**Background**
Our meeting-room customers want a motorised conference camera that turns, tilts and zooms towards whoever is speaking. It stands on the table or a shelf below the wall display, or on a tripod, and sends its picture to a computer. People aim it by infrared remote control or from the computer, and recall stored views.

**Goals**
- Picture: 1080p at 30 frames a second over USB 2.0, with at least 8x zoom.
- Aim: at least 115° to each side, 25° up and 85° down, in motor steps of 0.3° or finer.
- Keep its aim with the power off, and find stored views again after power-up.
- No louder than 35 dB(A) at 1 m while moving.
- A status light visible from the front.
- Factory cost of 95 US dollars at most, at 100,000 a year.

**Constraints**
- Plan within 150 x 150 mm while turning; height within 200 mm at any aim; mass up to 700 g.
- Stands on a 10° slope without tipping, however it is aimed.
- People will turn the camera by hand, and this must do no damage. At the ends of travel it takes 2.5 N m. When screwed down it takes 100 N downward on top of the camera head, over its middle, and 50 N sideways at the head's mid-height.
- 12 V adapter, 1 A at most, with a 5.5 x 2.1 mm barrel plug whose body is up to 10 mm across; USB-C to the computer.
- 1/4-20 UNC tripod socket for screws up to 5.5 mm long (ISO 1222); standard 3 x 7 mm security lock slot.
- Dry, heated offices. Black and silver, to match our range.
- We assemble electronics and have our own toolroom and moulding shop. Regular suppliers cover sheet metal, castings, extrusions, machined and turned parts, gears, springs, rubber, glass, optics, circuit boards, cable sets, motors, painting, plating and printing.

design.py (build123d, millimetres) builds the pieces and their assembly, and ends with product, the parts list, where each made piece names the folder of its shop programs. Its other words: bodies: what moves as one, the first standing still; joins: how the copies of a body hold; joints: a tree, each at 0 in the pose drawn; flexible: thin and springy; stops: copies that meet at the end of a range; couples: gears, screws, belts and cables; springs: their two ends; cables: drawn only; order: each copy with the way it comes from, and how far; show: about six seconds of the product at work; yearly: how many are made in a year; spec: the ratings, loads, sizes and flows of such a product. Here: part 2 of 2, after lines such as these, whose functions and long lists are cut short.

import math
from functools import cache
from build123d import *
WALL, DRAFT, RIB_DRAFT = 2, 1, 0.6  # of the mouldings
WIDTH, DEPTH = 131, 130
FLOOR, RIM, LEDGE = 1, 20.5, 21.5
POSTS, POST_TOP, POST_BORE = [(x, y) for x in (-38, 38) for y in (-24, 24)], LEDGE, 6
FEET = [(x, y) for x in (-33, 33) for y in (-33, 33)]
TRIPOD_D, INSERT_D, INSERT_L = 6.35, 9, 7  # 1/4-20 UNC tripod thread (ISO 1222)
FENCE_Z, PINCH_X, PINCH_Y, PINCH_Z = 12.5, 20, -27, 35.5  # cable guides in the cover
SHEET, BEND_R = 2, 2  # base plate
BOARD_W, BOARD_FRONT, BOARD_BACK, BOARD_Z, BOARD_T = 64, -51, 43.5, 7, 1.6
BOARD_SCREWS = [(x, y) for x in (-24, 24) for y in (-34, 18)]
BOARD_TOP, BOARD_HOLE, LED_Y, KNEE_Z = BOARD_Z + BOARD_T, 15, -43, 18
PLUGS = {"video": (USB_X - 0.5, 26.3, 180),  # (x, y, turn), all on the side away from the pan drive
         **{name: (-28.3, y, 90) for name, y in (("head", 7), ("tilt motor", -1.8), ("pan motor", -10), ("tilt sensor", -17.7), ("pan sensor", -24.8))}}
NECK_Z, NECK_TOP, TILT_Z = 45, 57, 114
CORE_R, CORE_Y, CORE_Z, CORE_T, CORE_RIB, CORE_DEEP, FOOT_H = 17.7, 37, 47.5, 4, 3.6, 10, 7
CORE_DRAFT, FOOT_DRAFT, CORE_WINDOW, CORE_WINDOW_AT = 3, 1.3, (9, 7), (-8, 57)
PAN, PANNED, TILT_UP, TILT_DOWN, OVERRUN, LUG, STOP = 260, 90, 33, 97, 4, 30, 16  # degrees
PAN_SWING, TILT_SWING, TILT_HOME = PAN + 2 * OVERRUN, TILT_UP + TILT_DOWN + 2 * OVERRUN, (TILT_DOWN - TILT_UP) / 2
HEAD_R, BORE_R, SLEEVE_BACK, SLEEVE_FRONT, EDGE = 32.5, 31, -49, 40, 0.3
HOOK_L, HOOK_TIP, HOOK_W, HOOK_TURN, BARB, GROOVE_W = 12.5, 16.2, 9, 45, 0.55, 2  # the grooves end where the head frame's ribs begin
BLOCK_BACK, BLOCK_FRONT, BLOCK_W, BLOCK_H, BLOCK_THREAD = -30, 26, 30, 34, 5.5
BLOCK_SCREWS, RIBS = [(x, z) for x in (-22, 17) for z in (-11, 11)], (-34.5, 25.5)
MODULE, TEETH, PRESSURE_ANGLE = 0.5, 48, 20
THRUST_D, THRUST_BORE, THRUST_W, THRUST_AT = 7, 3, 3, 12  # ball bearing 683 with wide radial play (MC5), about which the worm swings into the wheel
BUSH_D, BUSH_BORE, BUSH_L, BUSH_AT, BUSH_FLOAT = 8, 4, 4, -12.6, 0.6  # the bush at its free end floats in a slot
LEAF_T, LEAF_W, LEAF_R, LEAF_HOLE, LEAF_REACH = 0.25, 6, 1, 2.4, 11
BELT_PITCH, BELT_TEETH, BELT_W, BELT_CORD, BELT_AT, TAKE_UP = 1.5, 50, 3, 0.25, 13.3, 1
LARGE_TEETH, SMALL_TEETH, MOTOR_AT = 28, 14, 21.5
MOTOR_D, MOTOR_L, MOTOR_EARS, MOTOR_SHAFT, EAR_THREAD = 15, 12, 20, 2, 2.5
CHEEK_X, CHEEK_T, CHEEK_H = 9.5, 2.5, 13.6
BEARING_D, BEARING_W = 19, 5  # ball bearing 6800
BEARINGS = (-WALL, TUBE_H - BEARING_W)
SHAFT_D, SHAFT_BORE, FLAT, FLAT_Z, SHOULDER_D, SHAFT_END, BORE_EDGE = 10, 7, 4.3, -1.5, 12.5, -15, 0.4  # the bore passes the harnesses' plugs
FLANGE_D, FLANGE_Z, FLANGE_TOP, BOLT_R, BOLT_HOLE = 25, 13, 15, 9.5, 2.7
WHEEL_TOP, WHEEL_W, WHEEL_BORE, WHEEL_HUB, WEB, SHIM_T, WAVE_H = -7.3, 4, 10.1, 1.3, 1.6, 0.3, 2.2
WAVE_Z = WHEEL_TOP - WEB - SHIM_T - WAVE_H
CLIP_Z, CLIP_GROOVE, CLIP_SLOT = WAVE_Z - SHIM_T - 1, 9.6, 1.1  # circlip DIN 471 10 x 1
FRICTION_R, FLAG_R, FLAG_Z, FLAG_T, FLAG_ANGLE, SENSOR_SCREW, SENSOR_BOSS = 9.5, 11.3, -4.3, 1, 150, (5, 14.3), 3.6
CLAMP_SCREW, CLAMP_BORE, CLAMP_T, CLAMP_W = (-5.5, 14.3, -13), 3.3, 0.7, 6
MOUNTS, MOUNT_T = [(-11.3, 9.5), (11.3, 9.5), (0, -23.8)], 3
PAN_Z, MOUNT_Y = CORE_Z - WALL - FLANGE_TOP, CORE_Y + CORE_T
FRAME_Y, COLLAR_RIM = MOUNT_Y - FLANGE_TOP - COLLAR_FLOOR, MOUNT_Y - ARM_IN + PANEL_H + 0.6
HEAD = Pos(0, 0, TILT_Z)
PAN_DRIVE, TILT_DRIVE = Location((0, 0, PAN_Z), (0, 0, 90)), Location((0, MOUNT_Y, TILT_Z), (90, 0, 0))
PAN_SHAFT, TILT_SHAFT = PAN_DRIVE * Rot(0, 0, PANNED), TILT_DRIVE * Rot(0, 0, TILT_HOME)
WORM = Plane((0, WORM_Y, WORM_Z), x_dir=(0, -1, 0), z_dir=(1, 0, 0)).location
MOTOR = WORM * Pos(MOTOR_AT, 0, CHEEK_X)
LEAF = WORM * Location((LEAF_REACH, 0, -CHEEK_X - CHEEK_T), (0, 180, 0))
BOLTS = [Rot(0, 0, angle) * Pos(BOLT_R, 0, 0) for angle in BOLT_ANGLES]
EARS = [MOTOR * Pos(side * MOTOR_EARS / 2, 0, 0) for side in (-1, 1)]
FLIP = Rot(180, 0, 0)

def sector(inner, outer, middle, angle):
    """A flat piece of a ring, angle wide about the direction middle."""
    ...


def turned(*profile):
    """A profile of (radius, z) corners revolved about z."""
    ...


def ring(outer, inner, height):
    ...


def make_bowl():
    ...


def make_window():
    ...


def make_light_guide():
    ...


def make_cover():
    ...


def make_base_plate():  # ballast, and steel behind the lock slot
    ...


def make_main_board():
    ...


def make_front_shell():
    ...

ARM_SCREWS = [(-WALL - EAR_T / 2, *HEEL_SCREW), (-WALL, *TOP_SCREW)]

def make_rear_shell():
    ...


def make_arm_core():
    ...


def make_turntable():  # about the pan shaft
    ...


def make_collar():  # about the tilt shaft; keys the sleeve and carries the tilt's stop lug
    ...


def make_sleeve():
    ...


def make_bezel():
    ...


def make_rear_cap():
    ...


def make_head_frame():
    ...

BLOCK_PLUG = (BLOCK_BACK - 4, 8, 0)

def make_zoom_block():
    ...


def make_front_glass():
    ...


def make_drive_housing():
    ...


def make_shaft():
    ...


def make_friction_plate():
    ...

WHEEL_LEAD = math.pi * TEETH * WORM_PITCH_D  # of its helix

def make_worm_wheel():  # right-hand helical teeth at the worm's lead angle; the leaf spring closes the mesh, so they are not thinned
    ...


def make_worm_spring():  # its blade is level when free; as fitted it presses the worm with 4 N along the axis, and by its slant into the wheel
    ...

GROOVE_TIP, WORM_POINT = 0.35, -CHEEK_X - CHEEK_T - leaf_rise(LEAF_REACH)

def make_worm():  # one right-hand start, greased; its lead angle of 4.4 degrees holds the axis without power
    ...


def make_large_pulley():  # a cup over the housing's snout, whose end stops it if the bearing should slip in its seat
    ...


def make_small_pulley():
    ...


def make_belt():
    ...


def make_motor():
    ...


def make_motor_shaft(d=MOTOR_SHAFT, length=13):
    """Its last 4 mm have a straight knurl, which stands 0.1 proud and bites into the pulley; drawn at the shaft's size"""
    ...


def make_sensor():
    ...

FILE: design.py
def make_wave_spring():  # 4.95 free and 2.2 as fitted; drawn as three closed rings, 0.1 into each shim
    strip, rise = 0.3, WAVE_H / 3
    wave = (rise + 0.2 - strip) / 2
    rims = [Edge.make_spline([(r * math.cos(a), r * math.sin(a), wave + wave * math.cos(3 * a)) for a in map(math.radians, range(0, 360, 10))], periodic=True) for r in (5.3, 6.75)]
    turn = extrude(Face.make_surface_from_curves(*rims), amount=strip, dir=(0, 0, 1))
    with BuildPart() as spring:
        for k in range(3):
            add(Location((0, 0, k * rise - 0.1), (0, 0, 60 * k)) * turn)
    return spring.part


def make_circlip():
    with BuildPart() as clip:
        with BuildSketch():
            with Locations((0, 0.35)):
                Circle(6.25)
            add(sector(CLIP_GROOVE / 2, 8.1, -90, 64))
            Circle(CLIP_GROOVE / 2, mode=Mode.SUBTRACT)
            Rectangle(2.4, 10, align=(Align.CENTER, Align.MAX), mode=Mode.SUBTRACT)
            with Locations((-2.5, -6.1), (2.5, -6.1)):
                Circle(0.75, mode=Mode.SUBTRACT)
        extrude(amount=1)
    return clip.part


def make_cable_clamp():
    with BuildPart() as clamp:
        with BuildSketch(Plane.XZ):
            with Locations((-CLAMP_W / 2, 0)):
                Rectangle(CLAMP_W / 2 - CLAMP_SCREW[0], 2 * CLAMP_T, align=(Align.MIN, Align.MAX))
            with Locations((-CLAMP_SCREW[0], -CLAMP_BORE / 2 - CLAMP_T)):
                Circle(CLAMP_BORE / 2 + CLAMP_T)
                Circle(CLAMP_BORE / 2, mode=Mode.SUBTRACT)
        extrude(amount=CLAMP_W / 2, both=True)
        Hole(1.3)
    return clamp.part


def make_grommet():
    length, width = CORE_WINDOW
    with BuildPart() as grommet:
        for z, height, more, mode in ((-1, CORE_T + 2, 0, Mode.ADD), (-1, 1, 2, Mode.ADD), (CORE_T, 1, 2, Mode.ADD), (-1, CORE_T + 2, -2, Mode.SUBTRACT)):
            with BuildSketch(Plane.XY.offset(z)):
                SlotOverall(length + more, width + more)
            extrude(amount=height, mode=mode)
    return grommet.part


def make_insert():  # its knurl, which bites into the base plate, is drawn plain
    bore, r, flange = TRIPOD_D / 2, INSERT_D / 2, WALL + SHEET
    return turned((bore, 0), (r, 0), (r, flange), (6.5, flange), (6.5, INSERT_L), (bore, INSERT_L))


def make_screw(d, length, head_d, head_h, point=0.3):
    with BuildPart() as screw:
        add(turned((0, -length), (max(d / 2 - point, 0.2), -length), (d / 2, point - length), (d / 2, 0), (head_d / 2, 0), (head_d / 2, head_h / 2), (head_d / 3, head_h), (0, head_h)))
        with BuildSketch(Plane.XY.offset(head_h)):
            for turn in (0, 90):
                Rectangle(head_d / 2, d / 4, rotation=turn)
        extrude(amount=-head_h / 2, mode=Mode.SUBTRACT)
    return screw.part


if __name__ == "__main__":
    drives, shafts = (PAN_DRIVE, TILT_DRIVE), (PAN_SHAFT, TILT_SHAFT)
    # A bearing is drawn as its two rings without balls
    seats = [drive * Pos(0, 0, z) for drive in drives for z in BEARINGS]
    tapping = {length: make_screw(2.2, length, 4.2, 1.83, 1.76) for length in (6.5, 8, 9.5)}
    machine = {length: make_screw(2, length, 4, 1.6) for length in (5, 6, 14)}
    copies = lambda piece, places, within=Pos(): [place * within * piece for place in places]
    assembly = Compound(children=[
        Pos() * make_bowl(),  # Bowl-1
        Pos() * make_window(),  # Infrared window-1
        Pos() * make_cover(),  # Cover-1
        Pos() * make_light_guide(),  # Light guide-1
        Pos() * make_base_plate(),  # Base plate-1
        Pos(0, 0, BOARD_Z) * make_main_board(),  # Main board-1
        Pos(0, 0, FLOOR) * make_insert(),  # Tripod insert-1
        *copies(turned((0, -FLOOR), (4.2, -FLOOR), (5, 0), (0, 0)), [Pos(x, y, FLOOR) for x, y in FEET]),  # Foot
        *copies(tapping[6.5], [Pos(x, y, BOARD_TOP) for x, y in BOARD_SCREWS]),  # Board screw
        *copies(make_screw(2.9, 9.5, 5.5, 2.41, 2.32), [Pos(x, y, POST_TOP - WALL) for x, y in POSTS], FLIP),  # Base screw
        PAN_SHAFT * make_turntable(),  # Turntable-1
        Pos() * make_arm_core(),  # Arm core-1
        Plane.XZ.offset(-MOUNT_Y) * Pos(CORE_WINDOW_AT) * make_grommet(),  # Grommet-1
        Pos() * make_front_shell(),  # Front arm shell-1
        Pos() * make_rear_shell(),  # Rear arm shell-1
        *copies(tapping[9.5], [Pos(at) for at in ARM_SCREWS], Rot(0, -90, 0)),  # Arm screw
        *copies(make_screw(2.5, 6, 5, 2.1), [PAN_SHAFT * at for at in BOLTS], Pos(0, 0, FLANGE_Z) * FLIP),  # Pan flange screw
        TILT_SHAFT * make_collar(),  # Tilt collar-1
        HEAD * make_head_frame(),  # Head frame-1
        HEAD * make_sleeve(),  # Sleeve-1
        HEAD * Location((SLEEVE_FRONT, 0, 0), (0, 90, HOOK_TURN)) * make_bezel(),  # Bezel-1
        HEAD * Location((SLEEVE_BACK, 0, 0), (0, -90, HOOK_TURN)) * make_rear_cap(),  # Rear cap-1
        HEAD * make_zoom_block(),  # Zoom block-1
        HEAD * make_front_glass(),  # Front glass-1
        *copies(machine[14], [HEAD * Pos(x, FRAME_Y, z) for x, z in BLOCK_SCREWS], Rot(-90, 0, 0)),  # Block screw
        *copies(tapping[9.5], [TILT_SHAFT * at for at in BOLTS], Pos(0, 0, FLANGE_Z) * FLIP),  # Tilt flange screw
        *copies(make_drive_housing(), drives),  # Drive housing
        *copies(tapping[8], [PAN_DRIVE * Pos(x, y, -MOUNT_T) for x, y in MOUNTS], FLIP),  # Pan drive screw
        *copies(machine[6], [TILT_DRIVE * Pos(x, y, -MOUNT_T) for x, y in MOUNTS], FLIP),  # Tilt drive screw
        *copies(ring(BEARING_D, 13, BEARING_W), seats),  # Bearing outer ring
        *copies(ring(12.9, SHAFT_D, BEARING_W), seats),  # Bearing inner ring
        *copies(make_shaft(), shafts),  # Shaft
        *copies(make_friction_plate(), shafts),  # Friction plate
        *copies(make_worm_wheel(), drives),  # Worm wheel
        *copies(ring(16, SHAFT_D + 0.1, SHIM_T), [shaft * Pos(0, 0, z) for shaft in shafts for z in (WAVE_Z + WAVE_H, WAVE_Z - SHIM_T)]),  # Shim
        *copies(make_wave_spring(), shafts, Pos(0, 0, WAVE_Z)),  # Wave spring
        *copies(make_circlip(), shafts, Pos(0, 0, CLIP_Z)),  # Circlip
        *copies(make_worm(), drives, WORM),  # Worm
        *copies(ring(THRUST_D, 4.4, THRUST_W), drives, WORM * Pos(0, 0, THRUST_AT)),  # Worm bearing outer ring
        *copies(ring(4.3, THRUST_BORE, THRUST_W), drives, WORM * Pos(0, 0, THRUST_AT)),  # Worm bearing inner ring
        *copies(ring(BUSH_D, BUSH_BORE, BUSH_L), drives, WORM * Pos(0, 0, BUSH_AT)),  # Bush
        *copies(make_worm_spring(), drives, LEAF),  # Worm spring
        *copies(tapping[6.5], drives, LEAF * Pos(0, 0, LEAF_T)),  # Spring screw
        *copies(make_large_pulley(), drives, WORM * Pos(0, 0, BELT_AT + BELT_W + 0.1) * FLIP),  # Large pulley
        *copies(make_small_pulley(), drives, WORM * Pos(MOTOR_AT, 0, BELT_AT - 0.1)),  # Small pulley
        *copies(make_belt(), drives, WORM * Pos(0, 0, BELT_AT)),  # Belt
        *copies(make_motor(), drives, MOTOR),  # Stepper motor
        *copies(make_motor_shaft(), drives, MOTOR * Pos(0, 0, -5.5)),  # Motor shaft
        *copies(machine[5], [drive * ear for drive in drives for ear in EARS], Pos(0, 0, CHEEK_T)),  # Motor screw
        *copies(make_sensor(), drives),  # Home sensor
        *copies(tapping[6.5], drives, Pos(*SENSOR_SCREW, -WALL - SENSOR_BOSS - 1) * FLIP),  # Sensor screw
        PAN_DRIVE * Pos(CLAMP_SCREW) * make_cable_clamp(),  # Cable clamp-1
        PAN_DRIVE * Pos(CLAMP_SCREW) * FLIP * Pos(0, 0, 2 * CLAMP_T) * tapping[6.5],  # Clamp screw-1
    ])


def point(place, *at):
    return [round(v, 2) for v in (place * Pos(*at)).position]


def way(place, *along):
    return [round(v, 4) for v in (place * Pos(*along)).position - place.position]


def copies_of(name, *numbers):
    return [f"{name}-{n}" for n in numbers]


def put(names, along, travel=30):
    return {"put": [names] if isinstance(names, str) else names, "from": along, "travel": travel}


def made(folder, material, finish):
    return {"folder": folder, "material": material, "finish": finish}


def drive_steps(n, drive):
    """Builds drive n on the bench: 1 is the pan's, 2 the tilt's."""
    up, down, side, back = way(drive, 0, 0, 1), way(drive, 0, 0, -1), way(drive, 1, 0, 0), way(drive, -1, 0, 0)
    return [
        {"put": [f"Drive housing-{n}"]},
        put([f"Bearing outer ring-{2 * n - 1}", f"Bearing inner ring-{2 * n - 1}"], down),
        put([f"Bearing outer ring-{2 * n}", f"Bearing inner ring-{2 * n}"], up),
        {"put": [f"Stepper motor-{n}", f"Motor shaft-{n}"], "path": [way(drive, -8, 0, 0), way(drive, 0, 0, -20)]}, put(copies_of("Motor screw", 2 * n - 1, 2 * n), side),
        put([f"Worm bearing outer ring-{n}", f"Worm bearing inner ring-{n}"], back), put(f"Worm-{n}", back, 40), put(f"Bush-{n}", back),
        put(f"Small pulley-{n}", side), put(f"Belt-{n}", side), put(f"Large pulley-{n}", side), put(f"Worm spring-{n}", back), put(f"Spring screw-{n}", back),
        put(f"Home sensor-{n}", down), put(f"Sensor screw-{n}", down)]


def clutch(n):
    return [f"Friction plate-{n}", f"Worm wheel-{n}", f"Shim-{2 * n - 1}", f"Wave spring-{n}", f"Shim-{2 * n}", f"Circlip-{n}"]


def clutch_steps(n, drive):
    steps = [put(name, way(drive, 0, 0, -1)) for name in clutch(n)]
    steps[1].update(lead=WHEEL_LEAD, at=point(drive, 0, 0, 0))  # the wheel turns a little as it slides into mesh
    return steps


def drive_bodies(n, axis):
    return {f"{axis} motor": [f"Motor shaft-{n}", f"Small pulley-{n}"], f"{axis} worm": [f"Worm-{n}", f"Worm bearing inner ring-{n}", f"Large pulley-{n}"]}


def on_shaft(n):
    return [f"Shaft-{n}", *clutch(n), *copies_of("Bearing inner ring", 2 * n - 1, 2 * n)]


def drive_joins(n):
    return [*[[f"Bearing outer ring-{k}", f"Drive housing-{n}", "press"] for k in (2 * n - 1, 2 * n)],
            [f"Worm bearing outer ring-{n}", f"Drive housing-{n}", "press"], [f"Large pulley-{n}", f"Worm-{n}", "press"],
            [f"Small pulley-{n}", f"Motor shaft-{n}", "press"], [f"Circlip-{n}", f"Shaft-{n}", "snap"]]


def drive_joints(axis, on, drive):
    return [{"name": f"{axis} {name}", "type": "hinge", "on": on, "moves": f"{axis} {name}", "at": point(drive * place, 0, 0, 0), "axis": way(drive, 1, 0, 0)}
            for name, place in (("motor", MOTOR), ("worm", WORM))]


def drive_couples(n, axis):
    return [{"follows": f"{axis} worm", "drive": f"{axis} motor", "between": [f"Large pulley-{n}", f"Small pulley-{n}"], "belt": f"Belt-{n}"},
            {"follows": axis, "drive": f"{axis} worm", "ratio": -1 / TEETH, "between": [f"Worm wheel-{n}", f"Worm-{n}"]}]

def harness(d, plug, lane, pins=0, **runs):
    """Wires that run through the points of each body in turn, lane aside of them, then round a loop of slack and down into one of the board's plugs."""
    x, y, _ = PLUGS[plug]
    runs["base"] = runs["base"] + SLACK
    route = [(body, Vector(at) + Vector(lane) * (0.6 if at in IN_CLAMP else 1)) for body, points in runs.items() for at in points]
    route += [("base", Vector(x - back, y + pins, BOARD_TOP + up)) for back, up in ((4, 13), (0, 9), (0, 4.3))]
    ways = [(b - a).normalized() for (_, a), (_, b) in zip(route[:1] + route, route[1:] + route[-1:])]
    return {"d": d, "finish": "black rubber", "through": [[body, list(at), list(along)] for (body, at), along in zip(route, ways)]}


X, Y, Z, BLACK = [1, 0, 0], [0, 1, 0], [0, 0, 1], "#2b2c2f plastic"
RATIO = TEETH * LARGE_TEETH / SMALL_TEETH
TERMINALS, CLAMP_Z = (MOTOR_D / 2 + 2, 0, -MOTOR_L / 2 - 2), PAN_Z + CLAMP_SCREW[2] - CLAMP_T - CLAMP_BORE / 2
FROM_HEAD = [point(HEAD, *at) for at in (BLOCK_PLUG, (-38, 10, 0), (-37, 18, 0), (-28, 18.3, 0), (-5, 18.3, 0), (0, FRAME_Y, 0))]
PAST_DRIVE = [(0, MOUNT_Y - SHAFT_END - 1, TILT_Z), (-4, 58.5, 113), (-12, 57.5, 109), (-16, 53.5, 101), (-16, 52, 86), (-10, 46, 66)]
THROUGH_NECK = [*[(CORE_WINDOW_AT[0], y, CORE_WINDOW_AT[1]) for y in (MOUNT_Y + 1, CORE_Y - 1)], (-6, 27, 54.5), (-2, 17, 52.8), (0, 4, 52.8), (0, 0, CORE_Z)]
IN_CLAMP = [(x, 0, CLAMP_Z) for x in (-10.5, -18)]  # the leads are squeezed together here
THROUGH_CLAMP = [(0, 0, PAN_Z + SHAFT_END + 1), (-4, 0, 12.5), *IN_CLAMP, (-24, 0, CLAMP_Z)]
SLACK = [(-36, -6, 17), (-45, -14, 17), (-53, -6, 17), (-53, 6, 17), (-45, 13, 19), (-38, 8, 22)]  # 110 mm, so that the top can stand open beside the bowl
NX, NY, NZ = [-1, 0, 0], [0, -1, 0], [0, 0, -1]
STEPPER, ZOOM = "bipolar PM stepper 15 mm, 5 V, 20 ohm, 18 degrees a step, 1.9 mN m in microsteps, shaft 2 mm with knurled end", "10x zoom camera block, 1080p30, USB 2.0 with VBUS detect, 5 V 2 W"
product = {
    "name": "Pan-tilt-zoom conference camera",
    "yearly": 100000,
    "pieces": {
        "Bowl": made("bowl", "PC-ABS", "#c6c7cb paint"),
        "Infrared window": made("window", "PC", "#17181b plastic"),
        "Cover": made("cover", "PC-ABS", BLACK),
        "Light guide": made("light_guide", "PC", "#1488e0 plastic"),  # milky, and blue only while its LED is lit
        "Base plate": made("base_plate", "steel DC01", "zinc steel"),
        "Main board": made("main_board", "FR4", "green"),
        "Turntable": made("turntable", "PC-ABS", BLACK),
        "Arm core": made("arm_core", "aluminium A380", "aluminium"),
        "Front arm shell": made("front_shell", "PC-ABS", BLACK),
        "Rear arm shell": made("rear_shell", "PC-ABS", BLACK),
        "Tilt collar": made("collar", "PC-ABS", BLACK),
        "Head frame": made("head_frame", "PBT-GF30", "black plastic"),
        "Sleeve": made("sleeve", "aluminium 6063-T6", "aluminium"),
        "Bezel": made("bezel", "PC-ABS", BLACK),
        "Rear cap": made("rear_cap", "PC-ABS", BLACK),
        "Drive housing": made("drive_housing", "PBT-GF30", "black plastic"),
        "Shaft": made("shaft", "aluminium 6061-T6", "aluminium"),
        "Friction plate": made("friction_plate", "PBT-GF30", "black plastic"),
        "Worm wheel": made("worm_wheel", "acetal (POM)", "white plastic"),
        "Worm": made("worm", "free-cutting steel 11SMnPb30", "steel"),
        "Worm spring": {**made("worm_spring", "stainless spring steel 301", "stainless steel"), "flexible": True},
        "Large pulley": made("large_pulley", "acetal (POM)", "white plastic"),
        "Small pulley": made("small_pulley", "acetal (POM)", "white plastic"),
        "Zoom block": {"bought": ZOOM, "material": "PC", "finish": "black plastic", "grams": 78,
                       "threads": [{"male": False, "d": 2, "pitch": 0.4, "from": [x, BLOCK_W / 2, z], "to": [x, BLOCK_W / 2 - BLOCK_THREAD, z]} for x, z in BLOCK_SCREWS]},
        "Front glass": {"bought": ZOOM, "material": "glass", "finish": "clear", "grams": 7},
        "Stepper motor": {"bought": STEPPER, "material": "zinc steel", "finish": "zinc steel", "grams": 11,
                          "threads": [{"male": False, "d": 2, "pitch": 0.4, "from": [x, 0, 0], "to": [x, 0, -EAR_THREAD]} for x in (-MOTOR_EARS / 2, MOTOR_EARS / 2)]},
        "Motor shaft": {"bought": STEPPER, "material": "steel", "finish": "steel", "grams": 0.3},
        "Home sensor": {"bought": "slotted optical sensor 5 V, open collector, gap 1.8 mm, with screw tab", "material": "PC", "finish": "black plastic", "grams": 0.3},
        "Belt": {"bought": "timing belt round-tooth 1.5 mm, 3 wide, endless, 75 long, 50 teeth", "material": "rubber", "finish": "black rubber", "grams": 0.2, "flexible": True},
        "Bush": {"bought": "sintered bronze bush 4 x 8 x 4", "material": "sintered bronze SINT-A50, oil-soaked", "finish": "bronze, brass-coloured", "grams": 1},
        "Shim": {"bought": "shim ring 10 x 16 x 0.3, steel, DIN 988", "material": "steel strip, cold rolled", "finish": "steel", "grams": 0.29},
        "Wave spring": {"bought": "crest-to-crest wave spring for 10 mm shaft and 14 mm bore, free 4.95, 50 N at 2.2, 18 N/mm", "material": "spring steel", "finish": "bright steel", "grams": 0.4, "flexible": True},
        "Grommet": {"bought": "oval rubber grommet for a 9 x 7 slot, 4 mm panel", "material": "rubber", "finish": "black rubber", "grams": 0.3, "flexible": True},
        "Cable clamp": {"bought": f"nylon P-clip {CLAMP_BORE} mm, 6 wide, hole 2.6", "material": "pa66", "finish": "black plastic", "grams": 0.15, "flexible": True},
        "Circlip": {"bought": "shaft circlip DIN 471 10 x 1, groove 9.6 x 1.1", "material": "spring steel", "finish": "blackened spring steel", "grams": 0.43},
        "Tripod insert": {"bought": "flanged steel press-in nut 1/4-20 UNC x 7, knurled shank", "material": "zinc steel", "finish": "zinc steel", "grams": 3.3,
                          "threads": [{"male": False, "d": TRIPOD_D, "pitch": 1.27, "from": [0, 0, 0], "to": [0, 0, INSERT_L]}]},
        **{name: {"bought": size} for name, size in {  # the machine screws have a locking patch
            "Bearing outer ring": "BEARING 6800", "Bearing inner ring": "BEARING 6800", "Worm bearing outer ring": "BEARING 683", "Worm bearing inner ring": "BEARING 683",
            "Foot": "FOOT 10x1", "Spring screw": "TAPPING 2.2x6.5", "Clamp screw": "TAPPING 2.2x6.5",
            "Board screw": "TAPPING 2.2x6.5", "Base screw": "TAPPING 2.9x9.5", "Arm screw": "TAPPING 2.2x9.5", "Pan flange screw": "ISO7045 M2.5x6",
            "Block screw": "ISO7045 M2x14", "Tilt flange screw": "TAPPING 2.2x9.5", "Pan drive screw": "TAPPING 2.2x8",
            "Tilt drive screw": "ISO7045 M2x6", "Motor screw": "ISO7045 M2x5", "Sensor screw": "TAPPING 2.2x6.5"}.items()},
    },
    "bodies": {
        "base": ["Bowl-1"],
        "arm": [*on_shaft(1), "Turntable-1", "Arm core-1", "Grommet-1", "Front arm shell-1", "Rear arm shell-1", *copies_of("Arm screw", 1, 2), *copies_of("Pan flange screw", 1, 2, 3),
                "Drive housing-2", *copies_of("Tilt drive screw", 1, 2, 3), *copies_of("Bearing outer ring", 3, 4), "Worm bearing outer ring-2", "Bush-2", "Worm spring-2", "Spring screw-2",
                "Belt-2", "Stepper motor-2", *copies_of("Motor screw", 3, 4), "Home sensor-2", "Sensor screw-2"],
        "head": [*on_shaft(2), "Tilt collar-1", "Head frame-1", "Sleeve-1", "Bezel-1", "Rear cap-1", "Zoom block-1", "Front glass-1",
                 *copies_of("Block screw", 1, 2, 3, 4), *copies_of("Tilt flange screw", 1, 2, 3)],
        **drive_bodies(1, "pan"), **drive_bodies(2, "tilt"),
    },
    "joins": [
        ["Infrared window-1", "Bowl-1", "glue"], ["Light guide-1", "Cover-1", "glue"], ["Tripod insert-1", "Base plate-1", "press"],
        *[[foot, "Bowl-1", "glue"] for foot in copies_of("Foot", 1, 2, 3, 4)],
        ["Grommet-1", "Arm core-1", "snap"], ["Bezel-1", "Sleeve-1", "snap"], ["Rear cap-1", "Sleeve-1", "snap"],
        ["Front glass-1", "Zoom block-1", "glue"],  # one unit, which comes with its glass cemented in
        *drive_joins(1), *drive_joins(2),
    ],
    "joints": [
        {"name": "pan", "type": "hinge", "on": "base", "moves": "arm", "at": [0, 0, PAN_Z], "axis": Z, "range": [-PAN_SWING / 2 - PANNED, PAN_SWING / 2 - PANNED]},
        {"name": "tilt", "type": "hinge", "on": "arm", "moves": "head", "at": [0, MOUNT_Y, TILT_Z], "axis": NY, "range": [-TILT_DOWN - OVERRUN, TILT_UP + OVERRUN]},
        *drive_joints("pan", "base", PAN_DRIVE), *drive_joints("tilt", "arm", TILT_DRIVE),
    ],
    "stops": [
        *[{"joint": "pan", "at": side * PAN_SWING / 2 - PANNED, "between": ["Turntable-1", "Cover-1"]} for side in (-1, 1)],
        *[{"joint": "tilt", "at": side * TILT_SWING / 2 - TILT_HOME, "between": ["Tilt collar-1", "Arm core-1"]} for side in (-1, 1)],
    ],
    "couples": drive_couples(1, "pan") + drive_couples(2, "tilt"),
    "springs": [{"copy": f"Worm spring-{n}", "from": [on, point(drive * LEAF, 0, 0, 0)], "to": [f"{axis} worm", point(drive * WORM, 0, 0, WORM_POINT)]}
                for n, axis, on, drive in ((1, "pan", "base", PAN_DRIVE), (2, "tilt", "arm", TILT_DRIVE))],
    "cables": [  # threaded with their plugs on (JST SH, 6 x 2.8 at most), the widest first; the video lead is a shielded pair; a lead's wires are drawn as one, a motor's as two pairs
        *[harness(1.6, plug, lane, head=FROM_HEAD, arm=PAST_DRIVE + THROUGH_NECK, base=THROUGH_CLAMP) for plug, lane in (("video", (0.5, 1.2, -0.8)), ("head", (-0.5, -0.6, -1)))],
        *[harness(1.2, "tilt motor", lane, pins, arm=[point(TILT_DRIVE * MOTOR, *TERMINALS), (-2, 49.5, 64.5), (-7, 45, 61), *THROUGH_NECK], base=THROUGH_CLAMP) for lane, pins in (((1.3, -1.3, 0.4), -1), ((1.2, -0.3, 1.2), 1))],
        harness(1.4, "tilt sensor", (-1, 0.9, 0.7), arm=[(0, 45, 129.6), (0, 49, 129.6), (0, 53.1, 126.5), (-1, 54.7, 122.5), (-9, 55, 121), (-14.8, 50, 113), (-15, 47, 101), (-14.8, 47.5, 84), (-10, 44.5, 65), *THROUGH_NECK], base=THROUGH_CLAMP),
        *[harness(1.2, "pan motor", (0, side * 0.6, side * 0.8), side, base=[point(PAN_DRIVE * MOTOR, *TERMINALS), (50, 1, 21), (51, -6, 23), (46, -15, 25), (34, -17, 31),
                                                             *[(x, PINCH_Y, PINCH_Z - 0.6) for x in (PINCH_X + 6, PINCH_X + 2, -PINCH_X - 2)], (-30, -15, 29), (-30, -5, 23)]) for side in (-1, 1)],
        harness(1.4, "pan sensor", (0, 0, 2), base=[point(PAN_DRIVE, 0, 16.5, FLAG_Z - 2), (-19, 0, 23), (-25, 0, 19)]),
    ],
    "spec": {
        "size": [WIDTH, DEPTH, 146], "grams": 580, "volts": 12, "watts": 7, "mates": [["Tripod insert-1", "1/4-20"]],
        "work": [{"drive": f"{axis} motor", "by": "motor", "out": axis, "travel": 360 / RATIO, "newtons": 30, "rated": 1.9} for axis in ("pan", "tilt")],  # for one turn of the motor
        "loads": [{"on": "Sleeve-1", "newtons": 100, "way": NZ, "at": [0, 0, TILT_Z + HEAD_R]}, {"on": "Sleeve-1", "newtons": 50, "way": Y, "at": [0, -HEAD_R, TILT_Z]},
                  {"joint": "pan", "newton_metres": 2.5}, {"joint": "tilt", "newton_metres": 2.5}],  # a hand on the head; the torques act at the stops, since the clutches slip before
    },
    "order": [
        {"group": "pan drive", "steps": drive_steps(1, PAN_DRIVE)},
        {"group": "tilt drive", "steps": drive_steps(2, TILT_DRIVE)},
        {"group": "head", "steps": [
            {"put": ["Head frame-1"]}, put(["Zoom block-1", "Front glass-1"], X, 70), put(copies_of("Block screw", 1, 2, 3, 4), Y), put("Sleeve-1", NX, 110),
            put("Tilt collar-1", Y), put("Shaft-2", Y), put(copies_of("Tilt flange screw", 1, 2, 3), Y, 40), put("Bezel-1", X), put("Rear cap-1", NX)]},
        {"group": "arm", "steps": [
            {"put": ["Arm core-1"]}, put("Grommet-1", Y), put("@tilt drive", Y), put(copies_of("Tilt drive screw", 1, 2, 3), Y), put("@head", NY, 40), *clutch_steps(2, TILT_DRIVE),
            put("Front arm shell-1", X), put("Rear arm shell-1", NX), put(copies_of("Arm screw", 1, 2), NX),
            put("Turntable-1", NZ), put("Shaft-1", NZ), put(copies_of("Pan flange screw", 1, 2, 3), NZ, 40)]},
        {"group": "top", "steps": [
            {"put": ["Cover-1"]}, {"put": ["Light guide-1"], "path": [[0, 6, 0], [0, 0, -30]]},
            put("@pan drive", NZ), put(copies_of("Pan drive screw", 1, 2, 3), NZ), put("@arm", Z, 40), *clutch_steps(1, PAN_DRIVE),
            put("Cable clamp-1", NZ), put("Clamp screw-1", NZ)]},
        {"group": "plate", "steps": [{"put": ["Base plate-1"]}, put("Tripod insert-1", Z)]},
        {"put": ["Bowl-1"]}, {"put": ["Infrared window-1"], "path": [[0, 8, 0], [0, 0, 30]]},
        put("@plate", Z), put("Main board-1", Z), put(copies_of("Board screw", 1, 2, 3, 4), Z),
        put("@top", Z),  # after its six leads are plugged in
        put(copies_of("Base screw", 1, 2, 3, 4), NZ), put(copies_of("Foot", 1, 2, 3, 4), NZ, 10),
    ],
    "show": [
        {"light": True, "seconds": 0.5},
        *[{"move": {"pan motor": -RATIO * pan, "tilt motor": -RATIO * tilt}, "seconds": 2} for pan, tilt in ((-PANNED, 20), (-170, -45), (0, 0))],
    ],
}
